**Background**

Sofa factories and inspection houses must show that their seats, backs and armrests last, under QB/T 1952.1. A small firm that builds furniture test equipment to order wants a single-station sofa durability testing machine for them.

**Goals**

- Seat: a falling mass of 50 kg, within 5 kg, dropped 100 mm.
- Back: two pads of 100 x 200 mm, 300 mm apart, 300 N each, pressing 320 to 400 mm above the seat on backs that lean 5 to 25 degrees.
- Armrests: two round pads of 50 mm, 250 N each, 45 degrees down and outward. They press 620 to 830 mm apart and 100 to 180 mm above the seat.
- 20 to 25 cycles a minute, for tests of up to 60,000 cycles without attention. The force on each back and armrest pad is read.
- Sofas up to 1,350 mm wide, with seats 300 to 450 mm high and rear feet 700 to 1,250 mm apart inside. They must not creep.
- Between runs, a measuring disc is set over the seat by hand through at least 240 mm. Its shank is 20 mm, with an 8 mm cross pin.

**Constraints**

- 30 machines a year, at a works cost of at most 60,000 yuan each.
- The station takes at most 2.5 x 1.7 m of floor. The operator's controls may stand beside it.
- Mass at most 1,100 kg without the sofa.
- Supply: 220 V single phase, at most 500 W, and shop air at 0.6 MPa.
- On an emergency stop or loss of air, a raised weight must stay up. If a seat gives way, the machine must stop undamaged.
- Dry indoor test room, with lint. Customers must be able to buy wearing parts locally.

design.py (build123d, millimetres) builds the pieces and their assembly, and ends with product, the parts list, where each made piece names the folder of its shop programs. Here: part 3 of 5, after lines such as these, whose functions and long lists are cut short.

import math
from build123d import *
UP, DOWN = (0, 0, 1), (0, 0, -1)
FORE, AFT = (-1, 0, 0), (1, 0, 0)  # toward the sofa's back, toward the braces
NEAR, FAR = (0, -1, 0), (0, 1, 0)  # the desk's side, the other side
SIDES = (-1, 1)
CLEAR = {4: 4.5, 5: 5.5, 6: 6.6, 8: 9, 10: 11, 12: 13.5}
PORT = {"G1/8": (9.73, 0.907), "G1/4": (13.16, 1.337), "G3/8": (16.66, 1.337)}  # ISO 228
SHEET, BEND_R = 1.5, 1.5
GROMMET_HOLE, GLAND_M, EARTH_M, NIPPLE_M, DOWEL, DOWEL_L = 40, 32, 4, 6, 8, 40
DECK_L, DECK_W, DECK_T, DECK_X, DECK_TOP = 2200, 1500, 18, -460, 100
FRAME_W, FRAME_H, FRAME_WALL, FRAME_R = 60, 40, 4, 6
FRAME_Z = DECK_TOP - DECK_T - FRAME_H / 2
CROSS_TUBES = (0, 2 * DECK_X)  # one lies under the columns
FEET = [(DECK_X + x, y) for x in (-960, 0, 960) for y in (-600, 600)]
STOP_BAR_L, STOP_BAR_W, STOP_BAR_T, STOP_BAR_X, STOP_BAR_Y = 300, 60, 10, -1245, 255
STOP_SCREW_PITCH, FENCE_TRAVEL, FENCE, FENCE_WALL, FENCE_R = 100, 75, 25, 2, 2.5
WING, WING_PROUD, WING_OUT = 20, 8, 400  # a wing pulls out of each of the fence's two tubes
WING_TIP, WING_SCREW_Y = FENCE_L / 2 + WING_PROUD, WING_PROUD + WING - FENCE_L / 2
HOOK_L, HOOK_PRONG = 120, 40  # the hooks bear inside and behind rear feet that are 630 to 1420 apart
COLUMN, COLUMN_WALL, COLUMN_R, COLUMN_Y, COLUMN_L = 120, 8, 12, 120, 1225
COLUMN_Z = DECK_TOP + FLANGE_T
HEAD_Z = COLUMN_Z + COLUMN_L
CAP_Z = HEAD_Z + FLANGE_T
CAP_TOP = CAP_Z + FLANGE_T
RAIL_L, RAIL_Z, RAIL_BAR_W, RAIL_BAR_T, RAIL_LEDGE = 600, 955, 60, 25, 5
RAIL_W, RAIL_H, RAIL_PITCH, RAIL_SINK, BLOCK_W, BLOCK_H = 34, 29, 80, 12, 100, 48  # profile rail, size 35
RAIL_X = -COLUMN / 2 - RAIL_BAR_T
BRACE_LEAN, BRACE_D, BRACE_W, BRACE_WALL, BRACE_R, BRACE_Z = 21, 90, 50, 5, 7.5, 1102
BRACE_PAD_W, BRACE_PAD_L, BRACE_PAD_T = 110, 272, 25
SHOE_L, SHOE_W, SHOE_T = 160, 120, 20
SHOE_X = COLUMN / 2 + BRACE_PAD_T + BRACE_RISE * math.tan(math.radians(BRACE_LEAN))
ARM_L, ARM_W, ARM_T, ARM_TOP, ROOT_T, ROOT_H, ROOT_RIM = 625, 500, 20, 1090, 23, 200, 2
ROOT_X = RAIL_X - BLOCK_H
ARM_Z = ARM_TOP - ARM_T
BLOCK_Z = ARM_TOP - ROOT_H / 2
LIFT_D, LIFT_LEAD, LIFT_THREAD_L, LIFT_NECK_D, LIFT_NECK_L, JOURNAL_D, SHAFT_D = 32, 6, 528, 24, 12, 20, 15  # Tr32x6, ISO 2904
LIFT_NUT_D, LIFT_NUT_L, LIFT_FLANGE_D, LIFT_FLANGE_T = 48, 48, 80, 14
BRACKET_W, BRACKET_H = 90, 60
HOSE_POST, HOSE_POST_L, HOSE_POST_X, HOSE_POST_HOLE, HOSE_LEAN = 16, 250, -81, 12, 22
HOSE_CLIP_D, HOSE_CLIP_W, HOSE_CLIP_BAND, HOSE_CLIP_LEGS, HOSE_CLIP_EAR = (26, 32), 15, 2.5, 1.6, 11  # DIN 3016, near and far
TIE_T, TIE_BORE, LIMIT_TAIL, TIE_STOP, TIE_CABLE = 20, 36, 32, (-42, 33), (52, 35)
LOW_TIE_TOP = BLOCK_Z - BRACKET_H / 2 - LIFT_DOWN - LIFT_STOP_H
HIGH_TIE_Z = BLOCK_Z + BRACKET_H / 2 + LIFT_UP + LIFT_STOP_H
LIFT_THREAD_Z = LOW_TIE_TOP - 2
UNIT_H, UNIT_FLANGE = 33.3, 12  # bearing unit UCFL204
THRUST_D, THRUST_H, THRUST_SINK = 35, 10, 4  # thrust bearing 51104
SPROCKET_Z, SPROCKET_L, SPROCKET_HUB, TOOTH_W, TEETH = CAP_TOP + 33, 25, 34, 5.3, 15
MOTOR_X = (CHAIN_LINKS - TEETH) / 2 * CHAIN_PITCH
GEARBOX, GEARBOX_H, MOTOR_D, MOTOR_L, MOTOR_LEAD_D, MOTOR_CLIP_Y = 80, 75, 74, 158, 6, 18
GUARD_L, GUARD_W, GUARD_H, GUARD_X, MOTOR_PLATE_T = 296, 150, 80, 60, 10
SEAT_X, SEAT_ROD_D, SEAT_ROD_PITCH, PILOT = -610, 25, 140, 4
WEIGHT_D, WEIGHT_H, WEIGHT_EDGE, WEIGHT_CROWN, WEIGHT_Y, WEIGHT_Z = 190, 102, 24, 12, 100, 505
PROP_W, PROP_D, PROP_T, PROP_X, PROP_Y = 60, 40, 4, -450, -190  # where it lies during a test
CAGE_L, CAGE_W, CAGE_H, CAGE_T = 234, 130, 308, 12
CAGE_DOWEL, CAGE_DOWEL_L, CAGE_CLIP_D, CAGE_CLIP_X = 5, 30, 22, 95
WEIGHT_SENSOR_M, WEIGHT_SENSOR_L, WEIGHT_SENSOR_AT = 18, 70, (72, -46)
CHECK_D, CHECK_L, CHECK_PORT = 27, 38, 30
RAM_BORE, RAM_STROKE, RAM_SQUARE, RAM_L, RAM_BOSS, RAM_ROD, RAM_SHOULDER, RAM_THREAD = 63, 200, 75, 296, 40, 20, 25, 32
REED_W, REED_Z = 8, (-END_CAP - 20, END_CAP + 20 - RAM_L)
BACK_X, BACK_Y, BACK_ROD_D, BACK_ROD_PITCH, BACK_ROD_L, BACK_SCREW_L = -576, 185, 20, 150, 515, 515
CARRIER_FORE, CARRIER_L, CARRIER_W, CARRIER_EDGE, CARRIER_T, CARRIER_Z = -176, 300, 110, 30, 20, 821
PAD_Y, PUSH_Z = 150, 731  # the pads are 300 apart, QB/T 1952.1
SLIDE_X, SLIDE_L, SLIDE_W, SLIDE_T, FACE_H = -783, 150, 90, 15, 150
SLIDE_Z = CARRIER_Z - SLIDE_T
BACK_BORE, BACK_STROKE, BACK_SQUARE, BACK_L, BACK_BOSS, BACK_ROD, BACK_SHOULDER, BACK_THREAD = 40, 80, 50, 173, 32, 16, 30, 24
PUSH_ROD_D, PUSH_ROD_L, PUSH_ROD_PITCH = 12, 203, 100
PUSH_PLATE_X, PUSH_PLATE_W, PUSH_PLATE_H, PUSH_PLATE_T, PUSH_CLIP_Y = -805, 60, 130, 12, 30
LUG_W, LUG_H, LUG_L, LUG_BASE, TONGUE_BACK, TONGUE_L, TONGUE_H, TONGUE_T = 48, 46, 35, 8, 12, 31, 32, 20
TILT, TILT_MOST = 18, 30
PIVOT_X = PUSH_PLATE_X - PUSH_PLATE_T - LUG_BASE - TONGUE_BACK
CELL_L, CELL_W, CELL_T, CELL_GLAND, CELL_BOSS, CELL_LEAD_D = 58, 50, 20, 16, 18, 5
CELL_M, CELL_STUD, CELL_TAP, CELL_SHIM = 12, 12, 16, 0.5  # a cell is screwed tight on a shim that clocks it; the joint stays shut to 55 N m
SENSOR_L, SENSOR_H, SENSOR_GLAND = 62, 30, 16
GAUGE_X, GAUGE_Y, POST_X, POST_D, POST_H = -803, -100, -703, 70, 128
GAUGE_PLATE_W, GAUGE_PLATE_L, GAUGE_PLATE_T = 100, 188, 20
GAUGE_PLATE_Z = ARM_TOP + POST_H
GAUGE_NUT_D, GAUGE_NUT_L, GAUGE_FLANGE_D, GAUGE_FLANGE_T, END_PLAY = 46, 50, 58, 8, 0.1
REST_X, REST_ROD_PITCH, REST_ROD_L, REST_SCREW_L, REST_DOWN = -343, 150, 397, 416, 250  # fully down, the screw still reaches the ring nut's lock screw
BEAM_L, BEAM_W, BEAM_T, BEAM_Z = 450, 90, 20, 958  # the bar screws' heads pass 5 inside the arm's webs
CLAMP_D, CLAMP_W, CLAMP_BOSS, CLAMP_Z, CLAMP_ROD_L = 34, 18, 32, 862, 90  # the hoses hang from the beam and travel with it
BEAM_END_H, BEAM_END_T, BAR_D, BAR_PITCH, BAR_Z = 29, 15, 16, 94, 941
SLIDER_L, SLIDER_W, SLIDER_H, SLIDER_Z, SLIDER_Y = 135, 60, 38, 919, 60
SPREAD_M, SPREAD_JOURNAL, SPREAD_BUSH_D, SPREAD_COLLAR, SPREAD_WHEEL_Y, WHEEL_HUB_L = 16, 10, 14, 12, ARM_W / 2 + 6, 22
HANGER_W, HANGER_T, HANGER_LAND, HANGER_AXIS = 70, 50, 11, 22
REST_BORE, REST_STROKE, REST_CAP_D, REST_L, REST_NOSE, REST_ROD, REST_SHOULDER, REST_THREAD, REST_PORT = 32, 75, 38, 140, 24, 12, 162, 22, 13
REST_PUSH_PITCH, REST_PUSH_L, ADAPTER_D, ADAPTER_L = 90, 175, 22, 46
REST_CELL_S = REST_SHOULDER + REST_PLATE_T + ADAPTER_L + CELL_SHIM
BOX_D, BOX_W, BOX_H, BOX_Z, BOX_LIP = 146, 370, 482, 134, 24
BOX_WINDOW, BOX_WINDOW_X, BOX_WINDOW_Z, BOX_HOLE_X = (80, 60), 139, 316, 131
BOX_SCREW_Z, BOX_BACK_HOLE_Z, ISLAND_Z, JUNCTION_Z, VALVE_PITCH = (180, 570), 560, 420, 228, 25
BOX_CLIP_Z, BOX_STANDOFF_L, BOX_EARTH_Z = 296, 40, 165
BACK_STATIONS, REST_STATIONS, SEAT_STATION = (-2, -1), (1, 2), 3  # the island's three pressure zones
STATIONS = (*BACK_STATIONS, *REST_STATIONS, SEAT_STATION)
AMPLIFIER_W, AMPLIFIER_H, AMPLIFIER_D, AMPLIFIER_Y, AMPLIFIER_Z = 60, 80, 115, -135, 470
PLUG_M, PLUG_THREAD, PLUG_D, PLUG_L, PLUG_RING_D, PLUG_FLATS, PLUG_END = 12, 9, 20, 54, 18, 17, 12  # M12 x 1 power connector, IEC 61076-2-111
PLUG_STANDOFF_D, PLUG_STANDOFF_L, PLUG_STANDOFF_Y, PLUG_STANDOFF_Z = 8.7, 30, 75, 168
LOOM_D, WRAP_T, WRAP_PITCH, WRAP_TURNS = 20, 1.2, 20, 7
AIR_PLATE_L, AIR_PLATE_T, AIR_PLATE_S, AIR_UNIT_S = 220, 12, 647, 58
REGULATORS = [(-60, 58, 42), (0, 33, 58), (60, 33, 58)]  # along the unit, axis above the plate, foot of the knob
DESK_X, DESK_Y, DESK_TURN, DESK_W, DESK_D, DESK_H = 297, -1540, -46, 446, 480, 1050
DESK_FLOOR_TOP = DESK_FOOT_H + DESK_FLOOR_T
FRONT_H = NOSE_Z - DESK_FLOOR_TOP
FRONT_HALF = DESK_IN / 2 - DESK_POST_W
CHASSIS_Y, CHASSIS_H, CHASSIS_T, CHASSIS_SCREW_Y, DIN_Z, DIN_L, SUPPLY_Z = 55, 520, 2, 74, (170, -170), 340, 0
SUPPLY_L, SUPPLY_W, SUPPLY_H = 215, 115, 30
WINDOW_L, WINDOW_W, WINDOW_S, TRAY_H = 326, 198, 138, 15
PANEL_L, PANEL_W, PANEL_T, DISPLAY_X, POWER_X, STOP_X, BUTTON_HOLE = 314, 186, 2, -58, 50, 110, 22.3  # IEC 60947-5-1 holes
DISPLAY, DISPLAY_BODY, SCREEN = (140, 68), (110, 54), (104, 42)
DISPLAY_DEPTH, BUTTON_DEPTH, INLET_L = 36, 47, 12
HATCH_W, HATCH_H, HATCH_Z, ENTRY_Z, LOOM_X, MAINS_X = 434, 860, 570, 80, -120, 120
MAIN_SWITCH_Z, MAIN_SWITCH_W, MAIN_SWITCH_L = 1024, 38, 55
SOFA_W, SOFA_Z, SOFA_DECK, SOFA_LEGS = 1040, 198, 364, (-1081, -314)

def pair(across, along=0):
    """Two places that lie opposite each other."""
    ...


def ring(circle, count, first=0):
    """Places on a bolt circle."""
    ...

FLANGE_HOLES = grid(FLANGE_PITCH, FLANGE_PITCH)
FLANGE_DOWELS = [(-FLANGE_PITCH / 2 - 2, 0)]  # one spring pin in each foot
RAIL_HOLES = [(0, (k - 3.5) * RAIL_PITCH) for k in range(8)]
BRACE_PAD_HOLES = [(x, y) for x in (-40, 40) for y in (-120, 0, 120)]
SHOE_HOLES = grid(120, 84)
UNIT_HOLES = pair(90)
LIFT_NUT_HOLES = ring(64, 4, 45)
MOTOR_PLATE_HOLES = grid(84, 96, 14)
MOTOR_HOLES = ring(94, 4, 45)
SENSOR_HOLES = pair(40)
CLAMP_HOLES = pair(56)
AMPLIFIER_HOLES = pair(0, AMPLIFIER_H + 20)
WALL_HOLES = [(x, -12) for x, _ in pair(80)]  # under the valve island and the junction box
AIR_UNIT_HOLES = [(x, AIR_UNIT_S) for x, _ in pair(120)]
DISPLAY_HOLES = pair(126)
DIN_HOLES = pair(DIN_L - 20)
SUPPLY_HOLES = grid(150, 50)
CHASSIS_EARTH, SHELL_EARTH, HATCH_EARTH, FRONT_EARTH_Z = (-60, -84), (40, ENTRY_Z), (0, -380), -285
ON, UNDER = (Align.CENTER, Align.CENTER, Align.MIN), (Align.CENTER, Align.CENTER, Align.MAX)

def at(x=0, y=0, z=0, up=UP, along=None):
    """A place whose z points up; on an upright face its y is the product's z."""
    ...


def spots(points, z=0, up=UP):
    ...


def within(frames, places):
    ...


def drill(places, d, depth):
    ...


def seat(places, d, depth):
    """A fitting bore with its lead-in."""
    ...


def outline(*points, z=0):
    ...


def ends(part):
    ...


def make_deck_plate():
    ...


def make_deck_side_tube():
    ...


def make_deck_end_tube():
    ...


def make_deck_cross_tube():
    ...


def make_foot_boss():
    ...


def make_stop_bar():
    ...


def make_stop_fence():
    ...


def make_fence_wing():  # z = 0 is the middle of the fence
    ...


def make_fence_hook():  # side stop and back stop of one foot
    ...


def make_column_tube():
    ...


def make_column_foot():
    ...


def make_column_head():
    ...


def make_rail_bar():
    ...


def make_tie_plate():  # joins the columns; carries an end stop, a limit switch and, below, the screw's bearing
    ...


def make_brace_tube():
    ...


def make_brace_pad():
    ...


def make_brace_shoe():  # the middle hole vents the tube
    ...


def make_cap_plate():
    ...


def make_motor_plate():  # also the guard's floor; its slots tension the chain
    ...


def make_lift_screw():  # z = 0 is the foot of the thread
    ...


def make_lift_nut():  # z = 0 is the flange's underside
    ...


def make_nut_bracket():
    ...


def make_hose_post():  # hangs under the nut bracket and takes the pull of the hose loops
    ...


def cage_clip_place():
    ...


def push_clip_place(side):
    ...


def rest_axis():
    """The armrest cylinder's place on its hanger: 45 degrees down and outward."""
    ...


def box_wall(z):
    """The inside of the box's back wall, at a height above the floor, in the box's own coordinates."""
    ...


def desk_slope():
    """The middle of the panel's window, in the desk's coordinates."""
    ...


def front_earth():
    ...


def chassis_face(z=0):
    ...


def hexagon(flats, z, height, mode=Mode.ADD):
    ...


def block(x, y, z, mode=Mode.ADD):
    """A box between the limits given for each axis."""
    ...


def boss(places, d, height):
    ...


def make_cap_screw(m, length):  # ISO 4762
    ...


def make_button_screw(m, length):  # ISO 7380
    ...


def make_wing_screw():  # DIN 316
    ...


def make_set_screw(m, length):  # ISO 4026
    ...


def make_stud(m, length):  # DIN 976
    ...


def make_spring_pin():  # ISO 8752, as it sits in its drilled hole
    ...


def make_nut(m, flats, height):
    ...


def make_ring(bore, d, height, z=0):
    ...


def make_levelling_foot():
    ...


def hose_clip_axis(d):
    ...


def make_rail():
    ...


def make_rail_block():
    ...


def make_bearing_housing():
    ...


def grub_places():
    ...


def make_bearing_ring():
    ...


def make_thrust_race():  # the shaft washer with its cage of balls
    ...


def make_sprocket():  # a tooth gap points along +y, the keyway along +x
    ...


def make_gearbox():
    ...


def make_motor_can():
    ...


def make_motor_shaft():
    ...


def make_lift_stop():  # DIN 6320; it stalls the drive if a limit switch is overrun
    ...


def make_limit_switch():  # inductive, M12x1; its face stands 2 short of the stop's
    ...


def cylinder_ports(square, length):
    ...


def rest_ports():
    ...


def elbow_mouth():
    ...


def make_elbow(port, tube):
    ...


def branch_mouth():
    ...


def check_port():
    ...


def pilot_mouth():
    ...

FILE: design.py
def make_seat_check():  # screwed straight into the lifting chamber, so no tube or exhaust lies between it and the load
    with BuildPart() as part:
        Cylinder(PORT["G3/8"][0] / 2, 7, align=UNDER)
        boss([at()], CHECK_D, CHECK_L)
        hexagon(22, CHECK_L, 5)
        boss([at(z=CHECK_L)], 11, 17)
        boss([pilot_mouth() * at(up=DOWN)], 9, 20)
        boss([check_port() * at(up=DOWN)], 22, CHECK_PORT)
        drill([check_port()], PORT["G3/8"][0], 10)
    return part.part


def make_weight_sensor():  # looks down on the weight plate
    with BuildPart() as part:
        boss([at()], WEIGHT_SENSOR_M, WEIGHT_SENSOR_L)
        hexagon(24, ARM_T, 4)
    return part.part


def make_seat_exhaust():
    with BuildPart() as part:
        add(make_elbow("G3/8", 10))
        boss([at(z=23)], 20, 20)
        boss([at(z=43)], 8, 6)
    return part.part


def make_load_cell():
    w, t = CELL_W / 2, CELL_T / 2
    with BuildPart() as part:
        block((-t, t), (-w, w), (2, CELL_L - 2))
        boss([at()], CELL_BOSS, CELL_L)
        block((-t, t), (-w, w - 11), (16, 19), Mode.SUBTRACT)
        block((-t, t), (11 - w, w), (CELL_L - 19, CELL_L - 16), Mode.SUBTRACT)
        drill([at(t, 0, CELL_L / 2, AFT), at(-t, 0, CELL_L / 2, FORE)], 18, 2)
        boss([at(0, w, CELL_L / 2, FAR)], 12, CELL_GLAND)
        drill([at(up=DOWN), at(z=CELL_L)], CELL_M, CELL_STUD + 2)
    return part.part


def make_back_sensor():  # sees the tail of the upper push rod while the pad is drawn back
    with BuildPart() as part:
        block((-26, 26), (-7, 5), (0, 4))
        block((-14, 14), (5 - SENSOR_H, 5), (0, SENSOR_L))
        boss([at(0, -9, SENSOR_L)], 12, SENSOR_GLAND)
        drill(spots(SENSOR_HOLES, 4), CLEAR[4], 4)
    return part.part


def work_ports(station):
    return [at(station * VALVE_PITCH, -8, z, NEAR) for z in (45, 70)]


def supply_ports():
    """Of the back's, the seat's and the armrests' zone: the middle block feeds the zones on either side, the end block the seat's."""
    return [at(0, 73, 50, FAR), at(100, 73, 70, FAR), at(0, 73, 90, FAR)]


def make_manifold():
    with BuildPart() as part:
        block((-50, 50), (-22, 0), (0, 4))
        block((-88, 88), (0, 30), (0, 100))
        block((-11, 11), (30, 65), (0, 100))
        block((88, 112), (0, 65), (0, 100))
        ports = [port for station in STATIONS for port in work_ports(station)] + supply_ports() + work_ports(-3)[:1]
        boss([port * Pos(0, 0, -8) for port in ports], 15, 8)
        drill(spots(WALL_HOLES, 4), CLEAR[5], 4)
    return part.part


def make_valve():
    with BuildPart() as part:
        block((-11, 11), (0, 35), (6, 76))
        block((-10, 10), (3, 32), (76, 118))
        block((-9, 9), (32, 58), (90, 116))
    return part.part


def junction_sockets():
    return [at(x, 48, z, FAR) for x in (-36, -12, 12, 36) for z in (30, 52, 74, 96)]


def make_junction_box():
    with BuildPart() as part:
        block((-50, 50), (-22, 0), (0, 4))
        block((-50, 50), (0, 40), (0, 120))
        boss([socket * Pos(0, 0, -8) for socket in junction_sockets()], 13, 8)
        boss([at(-50, 20, 100, FORE)], 32, 12)
        drill(spots(WALL_HOLES, 4), CLEAR[5], 4)
    return part.part


def make_power_connector(male):  # the two halves meet at z = 0; the nut at the far end clamps the cable
    with BuildPart() as part:
        boss([at()], PLUG_RING_D, PLUG_END)
        boss([at(z=PLUG_END)], PLUG_D, PLUG_L - 2 * PLUG_END)
        hexagon(PLUG_FLATS, PLUG_L - PLUG_END, PLUG_END)
        if male:
            boss([at(up=DOWN)], PLUG_M, PLUG_THREAD)
        else:
            seat([at(up=DOWN)], PLUG_M, PLUG_THREAD + 1)
    return part.part


def amplifier_sockets():
    return [at(x, -AMPLIFIER_H / 2 - 8, z, NEAR) for z in (24, 48, 72, 96) for x in (-14, 14)][:7]


def make_amplifier():
    w, h = AMPLIFIER_W / 2, AMPLIFIER_H / 2
    with BuildPart() as part:
        block((-w, w), (-h - 20, h + 20), (0, 3))
        block((-w, w), (-h, h), (0, AMPLIFIER_D))
        boss([socket * Pos(0, 0, -8) for socket in amplifier_sockets()], 13, 8)
        drill(spots(AMPLIFIER_HOLES, 3), CLEAR[4], 3)
    return part.part


def make_air_unit():  # its back lies on z = 0
    with BuildPart() as part:
        block((-100, 100), (-25, 25), (0, 80))
        fillet(part.edges().filter_by(Axis.X).group_by(Axis.Z)[-1], 6)
        for x, z, knob in REGULATORS:
            boss([at(x, 25, z, FAR)], 38, knob - 25)
            boss([at(x, 0, 80)], 42, 18)
        boss([at(REGULATORS[0][0], -25, REGULATORS[0][1], NEAR)], 42, 95)
        boss([at(100, 0, 40, AFT)], 20, 20)
        boss([at(30, 25, 8, FAR)], 12, 40)  # push-in test port
        boss([at(30, 65, 8, FAR)], 15, 4)
        drill(spots([(x, 0) for x, _ in AIR_UNIT_HOLES], 0, DOWN), 6, 12)
    return part.part


def make_regulator_knob():
    with BuildPart() as part:
        Cylinder(16, 50, align=ON)
        fillet(part.edges().sort_by(Axis.Z)[-1], 3)
        drill(spots(ring(34, 10), 50), 5, 34)
    return part.part


# Bought electrics of the desk


def make_display():
    with BuildPart() as part:
        Box(*DISPLAY, 7, align=ON)
        chamfer(part.edges().group_by(Axis.Z)[-1], 2)
        Box(*DISPLAY_BODY, DISPLAY_DEPTH, align=UNDER)
        boss(spots(DISPLAY_HOLES, 0, DOWN), 4, 8)
        with Locations((0, 0, 7)):
            Box(*SCREEN, 4, align=UNDER, mode=Mode.SUBTRACT)
    return part.part


def make_screen():
    with BuildPart() as part:
        Box(*SCREEN, 1, align=ON)
    return part.part


def make_button_body(collar):
    with BuildPart() as part:
        Cylinder(collar / 2, 11, align=ON)
        chamfer(part.edges().sort_by(Axis.Z)[-1], 1.5)
        Cylinder(11, 13, align=UNDER)
        Box(14, 14, BUTTON_DEPTH, align=UNDER)
    return part.part


def make_button_head(d, neck, height):
    with BuildPart() as part:
        boss([at(z=neck)], d, height)
        fillet(part.edges().sort_by(Axis.Z)[-1], height / 2)
        boss([at()], 20, neck)
    return part.part


def make_main_switch():  # z = 0 is the inner face of the sheet
    with BuildPart() as part:
        Box(MAIN_SWITCH_W, MAIN_SWITCH_W, MAIN_SWITCH_L, align=UNDER)
        boss([at()], 22, 10)
    return part.part


def make_main_switch_knob():
    with BuildPart() as part:
        boss([at()], 21, 6)
        block((-4, 4), (-9.5, 9.5), (6, 24))
        fillet(part.edges().group_by(Axis.Z)[-1], 2)
    return part.part


def make_din_rail():  # EN 60715, 35 x 7.5
    half = [(13.5, 0), (13.5, 6.5), (17.5, 6.5), (17.5, 7.5), (12.5, 7.5), (12.5, 1)]
    with BuildPart() as part:
        extrude(Plane.YZ * outline(*half, *[(-y, z) for y, z in half[::-1]]), DIN_L / 2, both=True)
        drill(spots(DIN_HOLES, 1), CLEAR[4], 1)
    return part.part


def make_module(width, height, depth):
    """A unit that clips on the rail, with a row of terminals above and below."""
    w, h = width / 2, height / 2
    with BuildPart() as part:
        block((-w, w), (-h, h), (3, depth - 18))
        block((-w, w), (14 - h, h - 14), (3, depth))
        block((-w, w), (-15.5, 15.5), (3, 7.5), Mode.SUBTRACT)
        block((-w, w), (-17.5, 17.5), (6.5, 7.5), Mode.SUBTRACT)
        with Locations((0, 0, depth - 18)):
            with GridLocations(10, height - 14, width // 10, 2):
                Box(5, 5, 6, mode=Mode.SUBTRACT)
    return part.part


def make_power_supply():
    with BuildPart() as part:
        Box(SUPPLY_L, SUPPLY_W, SUPPLY_H, align=ON)
        block((-108, -92), (-45, 45), (18, 30), Mode.SUBTRACT)
        drill([at(50, 15, 30)], 58, 1.5)
        drill(spots(SUPPLY_HOLES, 0, DOWN), 4, 7)
    return part.part


def make_mains_inlet():
    with BuildPart() as part:
        Cylinder(13, 16, align=ON)
        Cylinder(10, INLET_L, align=UNDER)
        drill([at(z=16)], 20, 12)
        boss(spots(ring(10, 3), 4), 2.5, 10)
    return part.part


def make_earth_stud():  # pressed in flush
    with BuildPart() as part:
        Cylinder(EARTH_M / 2, 10, align=ON)
        chamfer(ends(part)[-1], 0.45)
    return part.part


def make_earth_tag():
    with BuildPart() as part:
        Cylinder(4.5, 0.8, align=ON)
        block((-2, 2), (0, 9), (0, 0.8))
        block((-2.5, 2.5), (8, 16), (0, 5))
        drill([at(z=0.8)], 4.3, 0.8)
    return part.part


# The sofa under test


def make_sofa_body():
    corners = {(-229, SOFA_Z): 34, (-229, SOFA_DECK): 34, (-1085, SOFA_DECK): 45, (-948, 562): 130, (-1040, 847): 100, (-1222, 847): 100,
               (-1246, 440): 600, (-1178, SOFA_Z): 40}
    with BuildPart() as part:
        with BuildSketch(Plane.XZ) as side:
            Polygon(*corners, align=None)
            for corner, radius in corners.items():
                fillet(side.vertices().sort_by_distance(corner)[0], radius)
        extrude(amount=SOFA_W / 2, both=True)
        faces = part.faces().sort_by(Axis.Y)
        fillet(faces[0].edges() + faces[-1].edges(), 28)
    return part.part


def make_sofa_cushion():
    with BuildPart() as part:
        Box(812, SOFA_W, WEIGHT_Z - SOFA_DECK, align=ON)
        fillet(part.edges(), 68)
    return part.part


def make_sofa_stand():
    left, right = SOFA_LEGS
    with BuildPart() as part:
        block((left - 30, right + 30), (30 - SOFA_W / 2, SOFA_W / 2 - 30), (-3, 0))
        block((left + 30, right - 30), (70 - SOFA_W / 2, SOFA_W / 2 - 70), (-3, 0), Mode.SUBTRACT)
        for side, x in zip(SIDES, SOFA_LEGS):
            for _, y in pair(0, SOFA_W - 100):
                for drop, out, r in ((3, 0, 25), (35, 14, 20), (70, 27, 14), (SOFA_Z - DECK_TOP, 47, 13)):
                    with BuildSketch(Plane.XY.offset(-drop)):
                        with Locations((x + side * out, y)):
                            Ellipse(r, 0.7 * r)
                loft()
    return part.part


# Where the groups lie; of each pair the first is on the near side
COLUMNS = spots(pair(0, 2 * COLUMN_Y))
STOP_BARS = [at(STOP_BAR_X, side * STOP_BAR_Y, DECK_TOP) for side in SIDES]

FENCE_AXIS = at(STOP_BAR_X + (STOP_BAR_L + FENCE) / 2, 0, DECK_TOP + FENCE / 2)
FENCES = [FENCE_AXIS * at(k * FENCE, up=way) for k, way in enumerate((NEAR, FAR))]
WING_LIFT = at(z=(FENCE - WING) / 2 - FENCE_WALL)  # a wing's screw draws it up against the tube's roof
WINGS = within([WING_LIFT], FENCES)
WING_SCREWS = [FENCE_AXIS * at(k * FENCE, side * WING_SCREW_Y, FENCE / 2, UP, FAR) for k, side in enumerate(SIDES)]
HOOKS = [WING_LIFT * FENCE_AXIS * at(1.5 * FENCE - HOOK_L, side * WING_TIP, 0, (0, 0, side)) for side in SIDES]
RAILS = within(COLUMNS, [at(RAIL_X, 0, RAIL_Z, FORE)])
BLOCKS = within(COLUMNS, [at(RAIL_X, 0, BLOCK_Z, FORE)])
BRACE = at(SHOE_X, 0, DECK_TOP + SHOE_T) * Rot(0, -BRACE_LEAN, 0)
BRACE_PADS = within(COLUMNS, [at(COLUMN / 2, 0, BRACE_Z, AFT)])
SHOES = within(COLUMNS, [at(SHOE_X, 0, DECK_TOP)])
TIES = [at(z=LOW_TIE_TOP), at(z=HIGH_TIE_Z, up=DOWN)]
LIMITS = within(TIES, spots([TIE_STOP]))
UNITS = [at(z=LOW_TIE_TOP - TIE_T, up=DOWN), at(z=CAP_Z, up=DOWN)]
THRUST = at(z=CAP_TOP - THRUST_SINK)
SPROCKETS = [at(z=SPROCKET_Z), at(MOTOR_X, 0, SPROCKET_Z + TOOTH_W, DOWN)]
MOTOR = at(MOTOR_X, 0, CAP_TOP)
MOTOR_CLIP = at(COLUMN / 2, MOTOR_CLIP_Y, HIGH_TIE_Z + TIE_T / 2, AFT)
LIFT_NUT = at(z=BLOCK_Z - BRACKET_H / 2 - LIFT_FLANGE_T)
ROOT = at(ROOT_X, 0, BLOCK_Z, FORE)
HOSE_POST_FOOT = at(HOSE_POST_X, 0, BLOCK_Z - BRACKET_H / 2 - HOSE_POST_L)
SEAT = at(SEAT_X, 0, ARM_Z)
SEAT_RODS = [(SEAT_X + x, y) for x, y in pair(SEAT_ROD_PITCH)]
CAGE_FLOOR = at(SEAT_X, 0, ARM_Z - CAGE_H - ARM_T)
WEIGHT_PLATE = at(SEAT_X, 0, WEIGHT_Z + WEIGHT_H)
YOKE_PROP = at(PROP_X, PROP_Y, ARM_TOP, AFT)
SEAT_ELBOWS = within([SEAT], cylinder_ports(RAM_SQUARE, RAM_L))
SLEEVES = spots(SEAT_RODS, ARM_TOP)
SEAT_EXHAUST = SEAT_ELBOWS[1] * check_port() * at(along=FORE)
CAGE_CLIP, WEIGHT_SENSOR = CAGE_FLOOR * cage_clip_place(), CAGE_FLOOR * at(*WEIGHT_SENSOR_AT)
REEDS = [SEAT * at(z=z) for z in REED_Z]
CARRIERS = [at(BACK_X, side * BACK_Y, CARRIER_Z) for side in SIDES]
BACK_RODS = [(BACK_X + x, side * BACK_Y) for side in SIDES for x, _ in pair(BACK_ROD_PITCH)]
RING_NUTS = [at(BACK_X, side * BACK_Y, ARM_TOP) for side in SIDES] + [at(REST_X, 0, ARM_TOP + ARM_T)]
LOADERS = spots(pair(0, 2 * PAD_Y))
FACES = within(LOADERS, [at(SLIDE_X + SLIDE_T, 0, PUSH_Z, FORE)])
BACK_CYLINDERS = [face * Rot(0, 0, -90 * side) for side, face in zip(SIDES, FACES)]
BACK_ELBOWS = [cylinder * port * Rot(0, 0, 90 - side * droop) for side, cylinder in zip(SIDES, BACK_CYLINDERS)
               for port, droop in zip(cylinder_ports(BACK_SQUARE, BACK_L), (20, 0))]
PUSH_PLATES = within(LOADERS, [at(PUSH_PLATE_X, 0, PUSH_Z, FORE)])
PUSH_BUSHES = within(FACES, spots(pair(0, PUSH_ROD_PITCH), SLIDE_T))
PUSH_CLIPS = [plate * push_clip_place(-side) for side, plate in zip(SIDES, PUSH_PLATES)]
SENSORS = within(LOADERS, [at(SLIDE_X + SLIDE_L, 0, SLIDE_Z + SLIDE_T / 2, AFT)])
TILTS = within(LOADERS, [at(PIVOT_X, 0, PUSH_Z, FORE) * Rot(TILT, 0, 0)])
BACK_CELLS = within(TILTS, [at(z=TONGUE_L + CELL_SHIM)])
PAD_PLATES = within(BACK_CELLS, [at(z=CELL_L)])
POST = at(POST_X, GAUGE_Y, ARM_TOP)
GAUGE = at(GAUGE_X, GAUGE_Y, GAUGE_PLATE_Z)
HUB = GAUGE * at(z=GAUGE_PLATE_T + END_PLAY)
SADDLE = at(REST_X, 0, ARM_TOP)
REST_RODS = [(REST_X, y) for _, y in pair(0, REST_ROD_PITCH)]
BEAM = at(REST_X, 0, BEAM_Z)
CLAMPS = within([at(REST_X)], spots(CLAMP_HOLES[::-1], CLAMP_Z))
BEAM_ENDS = [at(REST_X, side * (BEAM_L / 2 - BEAM_END_T), BAR_Z, (0, side, 0)) for side in SIDES]
SPREAD_SCREW = at(REST_X, 0, BAR_Z, FAR)
SPREAD_WHEEL = SPREAD_SCREW * at(z=SPREAD_WHEEL_Y)
SLIDERS = [at(REST_X, side * SLIDER_Y, SLIDER_Z, UP, (side, 0, 0)) for side in SIDES]
SLIDER_FACES = [at(0, side * SLIDER_W / 2, BAR_Z - SLIDER_Z, (0, side, 0)) for side in SIDES]
HANGERS = within(SLIDERS, [at(0, (SLIDER_W - HANGER_T) / 2)])
RESTS = within(HANGERS, [rest_axis()])
REST_BUSHES = within(RESTS, spots(pair(REST_PUSH_PITCH), REST_L, DOWN))
REST_ELBOWS = [rest * port * Rot(0, 0, 90 - 90 * side) for side, rest in zip(SIDES, RESTS) for port in rest_ports()]
REST_CELLS = [rest * at(z=REST_CELL_S) * Rot(0, 0, -90 * side) for side, rest in zip(SIDES, RESTS)]
BOX = at(COLUMN / 2, 0, BOX_Z)
BOX_COVER = BOX * at(BOX_D, 0, BOX_H / 2, AFT)
ISLAND, JUNCTION = BOX * box_wall(ISLAND_Z), BOX * box_wall(JUNCTION_Z)
AMPLIFIER = BOX * box_wall(AMPLIFIER_Z) * at(AMPLIFIER_Y)
PLUG_STANDOFF = BOX * box_wall(PLUG_STANDOFF_Z) * at(PLUG_STANDOFF_Y, 0, -SHEET)
PLUG_CLIP = PLUG_STANDOFF * at(0, 0, PLUG_STANDOFF_L + HOSE_CLIP_LEGS, DOWN, FAR)  # its loop lies toward the wall, clear of the driver
MOTOR_PLUG = PLUG_CLIP * hose_clip_axis(PLUG_D) * at(z=-PLUG_L / 2)
MOTOR_SOCKET = MOTOR_PLUG * at(up=DOWN)
WRAP = Plane((165, -292, 236), z_dir=(9, -6, -8)).location
LOOM_BRANCH = Plane((162, -126, 272), z_dir=(1, 12, -4.5)).location  # the motor's cable and the earth wire leave the loom's sleeve here
BOX_TOP = BOX_Z + BOX_H + SHEET
BOX_STANDOFFS = within([BOX * box_wall(BOX_CLIP_Z)], spots(pair(2 * COLUMN_Y)))
HOSE_CLIPS = [[standoff * at(z=BOX_STANDOFF_L, along=FAR),
               HOSE_POST_FOOT * at(0, side * HOSE_POST / 2, HOSE_POST_HOLE) * Rot(0, -HOSE_LEAN, 0) * at(up=(0, side, 0), along=FORE)]
              for side, standoff in zip(SIDES, BOX_STANDOFFS)]
AIR_PLATE = BRACE * at(BRACE_D / 2, 0, AIR_PLATE_S, AFT)
AIR_UNIT = AIR_PLATE * at(0, AIR_UNIT_S, AIR_PLATE_T)
DESK = at(DESK_X, DESK_Y) * Rot(0, 0, DESK_TURN)
DESK_MID = DESK * at(z=DESK_FLOOR_TOP + FRONT_H / 2)
DESK_POSTS = [DESK_MID * at(-FRONT_HALF, 0, 0, DOWN, FORE), DESK_MID * at(FRONT_HALF)]
DESK_BACK = DESK * at(0, DESK_D - SHEET, 0, FAR)
HATCH = DESK_BACK * at(0, HATCH_Z, SHEET)
LOOM_ENTRY, MAINS_ENTRY = (DESK_BACK * at(-x, ENTRY_Z, SHEET) for x in (LOOM_X, MAINS_X))
MAIN_SWITCH = DESK_BACK * at(-MAINS_X, MAIN_SWITCH_Z)
TRAY = DESK * desk_slope() * at(z=-SHEET - TRAY_H)
PANEL = TRAY * at(z=SHEET + PANEL_T)
DIN_RAILS = [DESK_MID * chassis_face(z) for z in DIN_Z]
SUPPLY_PLATE = DESK_MID * chassis_face(SUPPLY_Z)
SUPPLY = SUPPLY_PLATE * at(z=CHASSIS_T)
EARTHS = {"Chassis": DESK_MID * chassis_face() * at(*CHASSIS_EARTH, along=FORE), "Desk back": DESK_BACK * at(*SHELL_EARTH, 0, DOWN, NEAR),
          "Desk hatch": HATCH * at(*HATCH_EARTH, 0, DOWN, FORE), "Desk front": DESK_MID * front_earth(),
          "Valve box": BOX * box_wall(BOX_EARTH_Z) * at(along=FAR)}  # bare spots on the inner faces
MODULES = {"PLC": (0, -80, (130, 90, 82)), "Safety relay": (0, 82, (23, 100, 114)), "Motor driver": (0, 124, (45, 90, 76)), "Breaker": (1, -132, (36, 84, 76)),
           "Mains terminals": (1, -86, (50, 56, 50)), "Terminals": (1, 60, (180, 56, 50))}  # rail, place along it, size
MODULE_AT = {name: DIN_RAILS[rail] * at(x) for name, (rail, x, _) in MODULES.items()}

PLACES = {}


def copies(name, piece, places):
    PLACES[name] = places
    return [place * piece for place in places]


def every(*names):
    return [f"{name}-{k + 1}" for name in names for k in range(len(PLACES[name]))]


def half(k, *names):
    """The copies on the near (0) or the far (1) side."""
    return [copy for name in names for n in [len(PLACES[name]) // 2] for copy in every(name)[k * n:(k + 1) * n]]


def axis_of(place):
    return [round(v, 6) for v in place.z_axis.direction]


def point_of(place):
    return [round(v, 3) for v in place.position]


def put(what, travel=80, way=None, **words):
    """Steps that bring copies in, along their own z unless a way is given; way = -1 turns that round."""
    steps = {}
    for copy in every(what) if isinstance(what, str) else what:
        name, _, number = copy.rpartition("-")
        own = axis_of(PLACES[name][int(number) - 1])
        steps.setdefault(tuple(own if way is None else [-v for v in own] if way == -1 else way), []).append(copy)
    return [{"put": names, "from": list(way), "travel": travel, **words} for way, names in steps.items()]


def led(steps, *moves):
    """Steps whose way out goes on round corners; each move is a way and a length."""
    return [{"put": step["put"], "path": [[round(v * length, 3) for v in way] for way, length in [(step["from"], step["travel"]), *moves]]}
            if "put" in step else step for step in steps]


def unit(names, travel, way):
    """The parts of a bought unit go in together."""
    return [{"put": names, "from": list(way), "travel": travel}]


def group(name, steps, travel, way):
    return [{"group": name, "steps": steps}, {"put": ["@" + name], "from": list(way), "travel": travel}]


def joined(first, second, how):
    """Joins each copy of one list to its copy of the other, which may be shorter."""
    first, second = (every(names) if isinstance(names, str) else names for names in (first, second))
    return [[copy, second[k * len(second) // len(first)], how] for k, copy in enumerate(first)]


def threads(places, d, pitch, length, male=False):
    return [{"male": male, "d": d, "pitch": pitch, "from": point_of(place), "to": point_of(place * Pos(0, 0, -length))} for place in places]


def made(material, finish, *names):
    return {name: {"folder": name.lower().replace(" ", "_"), "material": material, "finish": finish} for name in names}


def bought(name, material, finish, grams, *thread_lists, **words):
    return {"bought": name, "material": material, "finish": finish, "grams": grams, "threads": sum(thread_lists, []), **words}


SCREWS = {
    "Shoe screw": ("ISO4762", 12, 35), "Weight screw": ("ISO4762", 12, 35), "Yoke screw": ("ISO4762", 12, 35), "Column screw": ("ISO4762", 12, 30),
    "Seat rod screw": ("ISO4762", 12, 30), "Cap screw": ("ISO4762", 10, 40), "Block screw": ("ISO4762", 10, 40), "Bracket screw": ("ISO4762", 10, 40),
    "Pivot screw": ("ISO4762", 10, 35), "Post screw": ("ISO4762", 10, 35), "Stop screw": ("ISO4762", 10, 25), "Bearing screw": ("ISO4762", 10, 25),
    "Motor plate screw": ("ISO4762", 10, 25), "Gauge plate screw": ("ISO4762", 10, 25), "Saddle screw": ("ISO4762", 10, 25), "Brace screw": ("ISO4762", 8, 35),
    "Rail screw": ("ISO4762", 8, 30), "Bar screw": ("ISO4762", 8, 30), "Seat cylinder screw": ("ISO4762", 8, 25), "Back rod screw": ("ISO4762", 8, 25),
    "Rest rod screw": ("ISO4762", 8, 25), "Cell screw": ("ISO4762", CELL_M, 16), "Hanger screw": ("ISO4762", 6, 40), "Guide screw": ("ISO4762", 6, 35),
    "Beam screw": ("ISO4762", 6, 30), "Lift nut screw": ("ISO4762", 6, 25), "Cage screw": ("ISO4762", 6, 25), "Back cylinder screw": ("ISO4762", 6, 25),
    "Back push screw": ("ISO4762", 6, 25), "Rest push screw": ("ISO4762", 6, 25), "Motor screw": ("ISO4762", 6, 20), "Lug screw": ("ISO4762", 6, 20),
    "Air unit screw": ("ISO4762", 6, 20), "Plinth screw": ("ISO4762", 8, 16), "Box screw": ("ISO4762", 6, 12), "Air plate screw": ("ISO4762", 5, 20),
    "Wall screw": ("ISO4762", 5, 10), "Sensor screw": ("ISO4762", 4, 12), "Hub screw": ("ISO4026", 8, 20), "Collar screw": ("ISO4026", 6, 6),
    "Bearing grub screw": ("ISO4026", 6, 5), "Sprocket screw": ("ISO4026", 5, 8), "Wheel screw": ("ISO4026", 5, 8), "Guard screw": ("ISO7380", 6, 12),
    "Hose clip screw": ("ISO7380", 6, 8), "Lead clip screw": ("ISO7380", 6, 8), "Cover screw": ("ISO7380", 5, 8), "Front screw": ("ISO7380", 5, 8),
    "Chassis screw": ("ISO7380", 5, 8), "Hatch screw": ("ISO7380", 5, 8), "Supply plate screw": ("ISO7380", 4, 8), "DIN screw": ("ISO7380", 4, 8),
    "Panel screw": ("ISO7380", 4, 8), "Supply screw": ("ISO7380", 4, 6), "Rest stud": ("ROD", CELL_M, 35), "Tongue stud": ("ROD", CELL_M, 25),
    "Adapter stud": ("ROD", CELL_M, 25), "Clamp rod": ("ROD", 8, CLAMP_ROD_L), "Cage clip screw": ("ISO7380", 6, 8), "Cell clip screw": ("ISO7380", 6, 8),
    "Plug clip screw": ("ISO7380", 6, 8),
}


def screws(name, places):
    standard, m, length = SCREWS[name]
    make = {"ISO4762": make_cap_screw, "ISO7380": make_button_screw, "ISO4026": make_set_screw, "ROD": make_stud}[standard]
    return copies(name, make(m, length), places)


# Tubes and cables

BLUE, BLACK, GREY_SHEATH, GREEN_YELLOW = "#2c55b8 plastic", "black rubber", "#8f969e plastic", "#7fb52e plastic"
CLIPPED = [[tuple((clip * hose_clip_axis(d)).position) for clip in clips] for d, clips in zip(HOSE_CLIP_D, HOSE_CLIPS)]
# From the valve box's windows, round the columns and past the hose post to the armrest beam, as (body, x, y, z).
# Each loop is 800 long from clip to clip; at the top of the lift the way round the column is 750.
TRUNKS = [[("frame", *CLIPPED[0][0]), ("frame", 119, -182, 323), ("frame", 76, -282, 340), ("frame", -38, -345, 392), ("frame", -98, -285, 470),
           ("arm", -88, -66, 618), ("arm", *CLIPPED[0][1]), ("rest beam", -235, -26, 832)],
          [("frame", *CLIPPED[1][0]), ("frame", 123, 182, 319), ("frame", 74, 262, 310), ("frame", -72, 258, 314), ("frame", -150, 198, 402),
           ("arm", -90, 58, 618), ("arm", *CLIPPED[1][1]), ("rest beam", -230, 24, 850)]]
# Where each line lies in its trunk, as (across, up)
STRANDS = [[(-4, -5), (-4, 4), (1, -10), (1, 9), (6, -6), (7, 0), (6, 5)],
           [(-9.5, 7), (-11.5, -3), (10.5, 7), (12, -2), (-7, -11), (0, -13.5), (7, -11), (0, 5), (0, -6), (-3, 13), (4, 13), (6.5, -0.5)]]
TWISTS = [(0, 0, 0, 0, 20, 150, 180, 180), (0,) * 8]
TIED_AT, ARM_CLIP_AT = (2, 3), 6
TUBE_TIES = [at(-466, side * 228, 874, FORE) for side in SIDES]


def headings(points, first, last):
    """The ways of a smooth curve through the points."""
    chords = [b - a for a, b in zip(points, points[1:])]
    return [way.normalized() for way in (first, *[a / a.length ** 2 + b / b.length ** 2 for a, b in zip(chords, chords[1:])], last)]


def lead(d, finish, *way):
    """A tube or cable from one port to another; a body's name says what carries the points after it, and a place is passed along its z."""
    bodies, points = [], []
    for item in way:
        if isinstance(item, str):
            body = item
        else:
            bodies.append(body)
            points.append(item.position if isinstance(item, Location) else Vector(item))
    ways = headings(points, way[1].z_axis.direction, -way[-1].z_axis.direction)
    for k, item in enumerate(item for item in way if not isinstance(item, str)):
        if isinstance(item, Location):
            ways[k] = item.z_axis.direction * math.copysign(1, item.z_axis.direction.dot(ways[k]))
    return {"d": d, "finish": finish,
            "through": [[body, [round(v, 1) for v in point], [round(v, 3) for v in heading]] for body, point, heading in zip(bodies, points, ways)]}


def trunk_places(k):
    """The sections of a trunk: z runs along it and y is up, but for its twist."""
    line, up, places = [Vector(row[1:]) for row in TRUNKS[k]], Vector(UP), []
    ways = headings(line, Vector(0, SIDES[k]), line[-1] - line[-2])
    ways[ARM_CLIP_AT] = Vector(UP).rotate(Axis.Y, -HOSE_LEAN)
    for point, heading, twist in zip(line, ways, TWISTS[k]):
        up = (up - heading * up.dot(heading)).normalized()
        places.append(Plane(point, x_dir=up.cross(heading), z_dir=heading).location * Rot(0, 0, twist))
    return places


def strand(k, slot, count=8):
    """The first points of one line of a trunk."""
    across, high = STRANDS[k][slot]
    return [item for row, place in zip(TRUNKS[k][:count], trunk_places(k)) for item in (row[0], (place * Pos(-across, high)).position)]


def clamped(y, z):
    """One line's way through the two clamps under the armrest beam."""
    return ["rest beam", *[clamp * at(-side * CLAMP_W / 2, y, z, FORE) for side, clamp in zip(SIDES, CLAMPS)]]


def caged(y, z):
    """One line's way through the clip on the cage, which lies level with the middle of the beam's travel."""
    x, clip_y, clip_z = (CAGE_CLIP * hose_clip_axis(CAGE_CLIP_D)).position
    return ["arm", *[at(x - side * CLAMP_W / 2, clip_y + y, clip_z + z, FORE) for side in SIDES]]


def terminal(name, x, side):
    """A wire's entry in the upper (1) or lower (-1) face of a unit on the rail."""
    _, height, depth = MODULES[name][2]
    return MODULE_AT[name] * at(x, side * height / 2, depth - 30, (0, side, 0))


def earth_lead(first, *way, to):
    return lead(3, GREEN_YELLOW, "frame", first, *way, EARTHS[to] * at(0, 16, 2.5, FAR))


def loader_leads():
    sockets, cells = within([JUNCTION], junction_sockets()), within([AMPLIFIER], amplifier_sockets())
    cell_gland, leads = at(0, CELL_W / 2 + CELL_GLAND, CELL_L / 2, FAR), []
    for k, (s, side, colour) in enumerate(zip(SIDES, ("near", "far"), (BLUE, BLACK))):
        back_ports, rest_valve = (within([ISLAND], work_ports(stations[k])) for stations in (BACK_STATIONS, REST_STATIONS))
        back, rest = (within(elbows[2 * k:2 * k + 2], [elbow_mouth()]) for elbows in (BACK_ELBOWS, REST_ELBOWS))
        bracket, slider = f"{side} back bracket", f"{side} slider"
        back_cell, rest_cell = ([socket, (socket.position.X, -75 + 40 * k, 362)] for socket in cells[k:4:2])
        cell_clip = [PUSH_CLIPS[k] * hose_clip_axis(CELL_LEAD_D) * at(z=-s * z) for z in (-9, 9)]
        spare_loop = [(-300, -30, 812), (-338, -40, 762), (-318, -72, 704), (-238, -125, 686), (-168, -140, 755), (-222, -108, 820)]
        # From the clamps the back loader's lines hang free round the carrier's corner and outside its edge, so that it rises past them.
        leads += [
            lead(8, colour, "frame", back_ports[0], *strand(k, 0), *clamped(s * 11, 5.5), at(-410, s * 42, 869, FAR), (-418, s * 180, 878), TUBE_TIES[k] * at(y=4),
                 bracket, (-520, s * 229, 835), (-530, s * 222, 775), (-556, s * 136, 715), (-640, s * 107, 707), back[0]),
            lead(8, colour, "frame", back_ports[1], *strand(k, 1), *clamped(s * 12, -3), at(-410, s * 42, 860, FAR), (-418, s * 180, 869), TUBE_TIES[k] * at(y=-4),
                 bracket, (-511, s * 229, 832), (-520, s * 222, 765), (-540, s * 150, 735), back[1]),
            lead(6, colour, "frame", rest_valve[0], *strand(k, 2, 7), slider, (-175, s * 70, 800), (-180, s * 165, 820), at(-218, s * 205, 800, FORE), at(-250, s * 168, 780, FAR),
                 at(-280, s * 134, 772, FORE), rest[0]),
            lead(6, colour, "frame", rest_valve[1], *strand(k, 3, 7), slider,
                 *([(-215, -30, 808), *spare_loop] if side == "near" else [(-175, 70, 810), (-215, 150, 850), (-262, 100, 865)]), rest[1]),
            lead(CELL_LEAD_D, BLACK, "frame", *back_cell, *strand(k, 4), *clamped(s * 4, 13), (-420, s * 30, 850), (-430, s * 80, 778), (-428, s * 150, 828),
                 (-432, s * 200, 884), at(-475, s * 226, 892, FORE), bracket, (-625, s * 226, 868), (-690, s * 226, 853), (-770, s * 224, 848),
                 f"{side} back ram", *cell_clip, f"{side} back pad", (-842, s * 202, 712), (-888, s * 200, 698), (-910, s * 204, 745), at(-916, s * 177, 778, FAR),
                 BACK_CELLS[k] * cell_gland),
            lead(CELL_LEAD_D, BLACK, "frame", *rest_cell, *strand(k, 5, 7), slider, (-215, s * 34, 815), (-295, s * 42, 805),
                 (-320, s * 28, 740), (-305, s * 60, 670),  # slack for the full stroke with the beam down and the sliders apart
                 f"{side} rest ram", (-285, s * 140, 655), (-264, s * 208, 655), (-268, s * 238, 690), REST_CELLS[k] * cell_gland),
            lead(5, BLACK, "frame", sockets[2 + 12 * k], *strand(k, 6), *clamped(s * 3, 7), (-412, s * 34, 838), (-420, s * 105, 764), (-424, s * 190, 826),
                 at(-465, s * 228, 850, FORE), bracket, (-522, s * 218, 818), at(-535, s * 172, 804, FAR), SENSORS[k] * at(0, -9, SENSOR_L + SENSOR_GLAND)),
        ]
    seat_ports, reeds = within([ISLAND], work_ports(SEAT_STATION)), within(REEDS, [at(REED_W / 2, RAM_SQUARE / 2 + 2, 0, AFT)])
    return leads + [
        lead(10, BLACK, "frame", seat_ports[0], *strand(1, 7), *clamped(5, -10.5), *caged(5, -3), (-580, 88, 785), (-530, 85, 985), SEAT_ELBOWS[0] * elbow_mouth()),
        lead(10, BLACK, "frame", seat_ports[1], *strand(1, 8), *clamped(-5, -10.5), *caged(-5, -3), (-625, 76, 730), at(-684, 70, 784), SEAT_EXHAUST * elbow_mouth()),
        lead(4, BLACK, "arm", SEAT_ELBOWS[0] * branch_mouth(), (-660, 60, 1010), (-660, 82, 835), SEAT_ELBOWS[1] * pilot_mouth()),
        lead(4, BLACK, "frame", sockets[8], *strand(1, 9), *clamped(4.5, -2), *caged(5, 5), (-560, 90, 780), (-545, 64, 975), (-566, 46, 1012), reeds[0]),
        lead(4, BLACK, "frame", sockets[9], *strand(1, 10), *clamped(0, -3), *caged(0, 5), (-558, 71, 762), (-570, 48, 805), reeds[1]),
        lead(4, BLACK, "frame", sockets[12], *strand(1, 11), *clamped(-4.5, -2), *caged(-5, 5), (-545, 69, 760), (-520, 40, 835), (-518, -15, 860),
             WEIGHT_SENSOR * at(z=WEIGHT_SENSOR_L)),
    ]


def column_leads():
    sockets, feeds, (x, y) = within([JUNCTION], junction_sockets()), within([ISLAND], supply_ports()), TIE_CABLE
    limits = within(LIMITS, [at(z=-LIMIT_TAIL, up=DOWN)])

    def into_box(dx, dy):
        return [(160 + dx, dy, 765 - dx), (138 + dx, dy, 700), (BOX_HOLE_X + dx, dy, BOX_TOP + 10), (BOX_HOLE_X + dx, dy, BOX_TOP - 20)]

    def from_column(dy):
        return [(COLUMN / 2, dy, BOX_BACK_HOLE_Z), (90, 70 + dy, 552), (95 + dy, 132, 490), (88 + dy, 110, 380), (95 + dy, 15, 320)]

    return [
        *[lead(d, BLACK, "frame", AIR_UNIT * at(3 * dy, 0, 0, DOWN), (205, 2 * dy, 790 - dx), *into_box(dx, dy), feed)
          for d, dx, dy, feed in zip((8, 10, 8), (-7, 1, 8), (-7, 1, 9), feeds)],
        lead(5, BLACK, "frame", AIR_UNIT * at(-33, 0, 0, DOWN), (205, -22, 780), *into_box(6, -9), (175, -20, 530), (193, -20, 440), (175, -14, 330), sockets[7]),
        lead(MOTOR_LEAD_D, BLACK, "frame", MOTOR * at(0, MOTOR_D / 2, -GEARBOX_H - 15, FAR), (114, 64, 1316), (76, 44, 1306),
             *[MOTOR_CLIP * hose_clip_axis(MOTOR_LEAD_D) * at(z=z) for z in (18, 0, -18)], (78, 20, 1140), (92, 8, 1040), (125, 8, 900),
             (158, 10, 815), *into_box(-8, 8), (170, 15, 535), (193, 15, 440), (188, 45, 330), (165, 115, 235), (112, 142, 197), MOTOR_PLUG * at(z=PLUG_L)),
        lead(4, BLACK, "frame", limits[0], (-10, 22, 582), *from_column(5), sockets[10]),
        lead(4, BLACK, "frame", limits[1], (7, -y, 1310), (x, -y, HIGH_TIE_Z + TIE_T + 5), (x, -y, HIGH_TIE_Z), (x, -y, LOW_TIE_TOP), (x, -y, LOW_TIE_TOP - TIE_T - 5),
             (32, -20, 590), *from_column(-5), sockets[4]),
        lead(6, BLACK, "frame", ISLAND * work_ports(-3)[0], sockets[5]),
        lead(5, BLACK, "frame", AMPLIFIER * amplifier_sockets()[5], sockets[1]),
    ]


def desk_leads():
    board = DESK_MID * chassis_face()

    def over(first, second):
        """From the lower rail over the supply to the upper rail."""
        return [first, board * at((board.inverse() * first).position.X, -70, 48, FAR), second]

    def loop(first, second):
        """Between two entries that face the same way."""
        return [first, (first.position + second.position) / 2 + first.z_axis.direction * 28, second]

    def supply(y):
        return SUPPLY * at(-SUPPLY_L / 2, y, 12, FORE)

    def to_panel(x, depth):
        return [DESK * at(x, 215, 770), PANEL * at(x, 0, -depth, DOWN)]

    loom = [LOOM_BRANCH, (150, -192, 297), (140, -252, 279),
            *[WRAP * at(z=z * WRAP_TURNS * WRAP_PITCH) for z in (0, 0.5, 1)], (400, -470, DECK_TOP + 14), (500, -590, DECK_TOP + 11), (590, -750, DECK_TOP + 12), (672, -925, 60),
            *[LOOM_ENTRY * at(z=z) for z in (100, 40, -15, -75)], DESK * at(-100, 160, 68, NEAR), terminal("Terminals", 40, -1)]
    return [
        lead(LOOM_D, GREY_SHEATH, "frame", JUNCTION * at(-62, 20, 100, FORE), *loom),
        lead(MOTOR_LEAD_D, BLACK, "frame", MOTOR_SOCKET * at(z=PLUG_L), (125, -75, 222), *loom),
        earth_lead(*loom[::-1], (135, -88, 205), to="Valve box"),
        lead(8, BLACK, "frame", MAINS_ENTRY * at(z=-INLET_L, up=DOWN), DESK * at(185, 400, 170), DESK * at(190, 360, 930), MAIN_SWITCH * at(-9, 0, -MAIN_SWITCH_L, DOWN)),
        lead(8, BLACK, "frame", MAIN_SWITCH * at(9, 0, -MAIN_SWITCH_L, DOWN), DESK * at(175, 345, 930), DESK * at(180, 300, 200), DESK * at(100, 135, 95, NEAR),
             terminal("Mains terminals", -8, -1)),
        *[lead(3, colour, "frame", *way) for x, colour in ((-9, "brown plastic"), (9, "blue plastic"))
          for way in (loop(terminal("Mains terminals", -20 - x / 4, -1), terminal("Breaker", x, -1)),
                      [terminal("Breaker", x, 1), board * at(x - 140, -65 - x, 28), supply(-28 - x)])],
        lead(3, GREEN_YELLOW, "frame", supply(0), board * at(-126, -8, 30), board * at(-112, -45, 48), board * at(-88, -100, 32), terminal("Mains terminals", 2.5, 1)),
        lead(3, GREEN_YELLOW, "frame", *loop(terminal("Mains terminals", 22.5, 1), terminal("Terminals", -87.5, 1))),
        earth_lead(terminal("Mains terminals", 12.5, 1), to="Chassis"),
        earth_lead(terminal("Mains terminals", 22.5, -1), DESK * at(30, 80, 85), DESK * at(-90, 75, 62), DESK * at(-160, 75, 62, FORE), to="Desk front"),
        earth_lead(terminal("Mains terminals", 12.5, -1), DESK * at(60, 130, 95), DESK * at(45, 240, 80, FAR), DESK * at(25, 430, 80, FAR), to="Desk back"),
        earth_lead(terminal("Mains terminals", 2.5, -1), DESK * at(75, 140, 110), DESK * at(30, 300, 340), DESK * at(0, 430, 300), to="Desk hatch"),
        *[lead(3, colour, "frame", supply(y), board * at(-125, y - 2, 29), board * at(-106, y - 8, 46, AFT), board * at(x + 55, -90, 36), terminal("Terminals", x, 1))
          for y, x, colour in ((18, -72.5, "black plastic"), (36, -62.5, "red plastic"))],
        *[lead(d, GREY_SHEATH, "frame", *over(terminal("Terminals", x, 1), terminal(name, 0, -1)))
          for d, x, name in ((10, -30, "PLC"), (6, 20, "Safety relay"), (6, 50, "Motor driver"))],
        lead(5, GREY_SHEATH, "frame", *loop(terminal("Safety relay", 6, 1), terminal("Motor driver", 12, 1))),
        lead(5, GREY_SHEATH, "frame", terminal("PLC", 30, 1), *to_panel(DISPLAY_X, DISPLAY_DEPTH)),
        lead(4, GREY_SHEATH, "frame", terminal("PLC", -30, 1), *to_panel(POWER_X, BUTTON_DEPTH)),
        lead(5, GREY_SHEATH, "frame", terminal("Safety relay", -6, 1), *to_panel(STOP_X, BUTTON_DEPTH)),
    ]


if __name__ == "__main__":
    assembly = Compound(children=[
        *copies("Deck plate", make_deck_plate(), [at(DECK_X, 0, DECK_TOP - DECK_T)]),  # Deck plate
        *copies("Deck side tube", make_deck_side_tube(), [at(DECK_X, side * (DECK_W - FRAME_W) / 2, FRAME_Z, AFT, (0, side, 0)) for side in SIDES]),  # Deck side tube
        *copies("Deck end tube", make_deck_end_tube(), [at(DECK_X + side * (DECK_L - FRAME_W) / 2, 0, FRAME_Z, FAR, (side, 0, 0)) for side in SIDES]),  # Deck end tube
        *copies("Deck cross tube", make_deck_cross_tube(), [at(x, 0, FRAME_Z, FAR) for x in CROSS_TUBES]),  # Deck cross tube
        *copies("Foot boss", make_foot_boss(), spots(FEET, FRAME_Z - FRAME_H / 2)),  # Foot boss
        *copies("Levelling foot", make_levelling_foot(), spots(FEET)),  # Levelling foot
        *copies("Foot nut", make_nut(20, 30, 10), spots(FEET, FRAME_Z - FRAME_H / 2, DOWN)),  # Foot nut
        *copies("Stop bar", make_stop_bar(), STOP_BARS),  # Stop bar
        *copies("Stop fence", make_stop_fence(), FENCES),  # Stop fence
        *copies("Fence wing", make_fence_wing(), WINGS),  # Fence wing
        *copies("Fence hook", make_fence_hook(), HOOKS),  # Fence hook
        *copies("Wing washer", make_ring(6.4, 12, 1.6), WING_SCREWS),  # Wing washer
        *copies("Wing screw", make_wing_screw(), within(WING_SCREWS, [at(z=1.6)])),  # Wing screw
        *copies("Stop washer", make_ring(10.5, 20, 2), within(STOP_BARS, spots(pair(STOP_SCREW_PITCH), STOP_BAR_T))),  # Stop washer
        *screws("Stop screw", within(STOP_BARS, spots(pair(STOP_SCREW_PITCH), STOP_BAR_T + 2))),  # Stop screw
        *copies("Column tube", make_column_tube(), within(COLUMNS, [at(z=COLUMN_Z)])),  # Column tube
        *copies("Column foot", make_column_foot(), within(COLUMNS, [at(z=DECK_TOP)])),  # Column foot
        *copies("Column head", make_column_head(), within(COLUMNS, [at(z=HEAD_Z)])),  # Column head
        *copies("Rail bar", make_rail_bar(), within(RAILS, [at(z=-RAIL_BAR_T)])),  # Rail bar
        *copies("Tie plate", make_tie_plate(), TIES),  # Tie plate
        *screws("Column screw", within(COLUMNS, spots(FLANGE_HOLES, COLUMN_Z - 13))),  # Column screw
        *copies("Column dowel", make_spring_pin(), within(COLUMNS, spots(FLANGE_DOWELS, COLUMN_Z))),  # Column dowel
        *copies("Brace tube", make_brace_tube(), within(COLUMNS, [BRACE])),  # Brace tube
        *copies("Brace pad", make_brace_pad(), BRACE_PADS),  # Brace pad
        *copies("Brace shoe", make_brace_shoe(), SHOES),  # Brace shoe
        *screws("Brace screw", within(BRACE_PADS, spots(BRACE_PAD_HOLES, BRACE_PAD_T))),  # Brace screw
        *screws("Shoe screw", within(SHOES, spots(SHOE_HOLES, SHOE_T))),  # Shoe screw
        *copies("Rail", make_rail(), RAILS),  # Rail

        *screws("Rail screw", within(RAILS, spots(RAIL_HOLES, RAIL_H - RAIL_SINK))),  # Rail screw
        *copies("Rail block", make_rail_block(), BLOCKS),  # Rail block
        *copies("Lift stop", make_lift_stop(), within(TIES, [at(TIE_STOP[0], -TIE_STOP[1])])),  # Lift stop
        *copies("Limit switch", make_limit_switch(), LIMITS),  # Limit switch
        *copies("Bearing housing", make_bearing_housing(), UNITS),  # Bearing housing
        *copies("Bearing ring", make_bearing_ring(), UNITS),  # Bearing ring
        *screws("Bearing grub screw", within(UNITS, grub_places())),  # Bearing grub screw
        *screws("Bearing screw", within(UNITS, spots(UNIT_HOLES, UNIT_FLANGE))),  # Bearing screw
        *copies("Lift screw", make_lift_screw(), [at(z=LIFT_THREAD_Z)]),  # Lift screw
        *copies("Lift nut", make_lift_nut(), [LIFT_NUT]),  # Lift nut
        *screws("Lift nut screw", within([LIFT_NUT], spots(LIFT_NUT_HOLES, 0, DOWN))),  # Lift nut screw
        *copies("Nut bracket", make_nut_bracket(), [LIFT_NUT * at(z=LIFT_FLANGE_T)]),  # Nut bracket
        *copies("Hose post", make_hose_post(), [HOSE_POST_FOOT]),  # Hose post
        *copies("Cap plate", make_cap_plate(), [at(z=CAP_Z)]),  # Cap plate
        *screws("Cap screw", within(COLUMNS, spots(FLANGE_HOLES, HEAD_Z, DOWN))),  # Cap screw
        *copies("Thrust washer", make_ring(JOURNAL_D + 1, THRUST_D, 3.4), [THRUST]),  # Thrust washer
        *copies("Thrust race", make_thrust_race(), [THRUST]),  # Thrust race
        *copies("Thrust nut", make_nut(20, 30, 10), [THRUST * at(z=THRUST_H + z) for z in (0, 10)]),  # Thrust nut
        *copies("Motor plate", make_motor_plate(), [at(z=CAP_TOP)]),  # Motor plate
        *screws("Motor plate screw", spots(MOTOR_PLATE_HOLES, CAP_TOP + MOTOR_PLATE_T)),  # Motor plate screw
        *copies("Gearbox", make_gearbox(), [MOTOR]),  # Gearbox
        *copies("Motor can", make_motor_can(), [MOTOR * at(z=-GEARBOX_H)]),  # Motor can
        *copies("Motor shaft", make_motor_shaft(), [MOTOR]),  # Motor shaft
        *copies("Motor washer", make_ring(6.4, 12, 1.6), within([MOTOR], spots(MOTOR_HOLES, MOTOR_PLATE_T))),  # Motor washer
        *screws("Motor screw", within([MOTOR], spots(MOTOR_HOLES, MOTOR_PLATE_T + 1.6))),  # Motor screw
        *copies("Sprocket", make_sprocket(), SPROCKETS),  # Sprocket
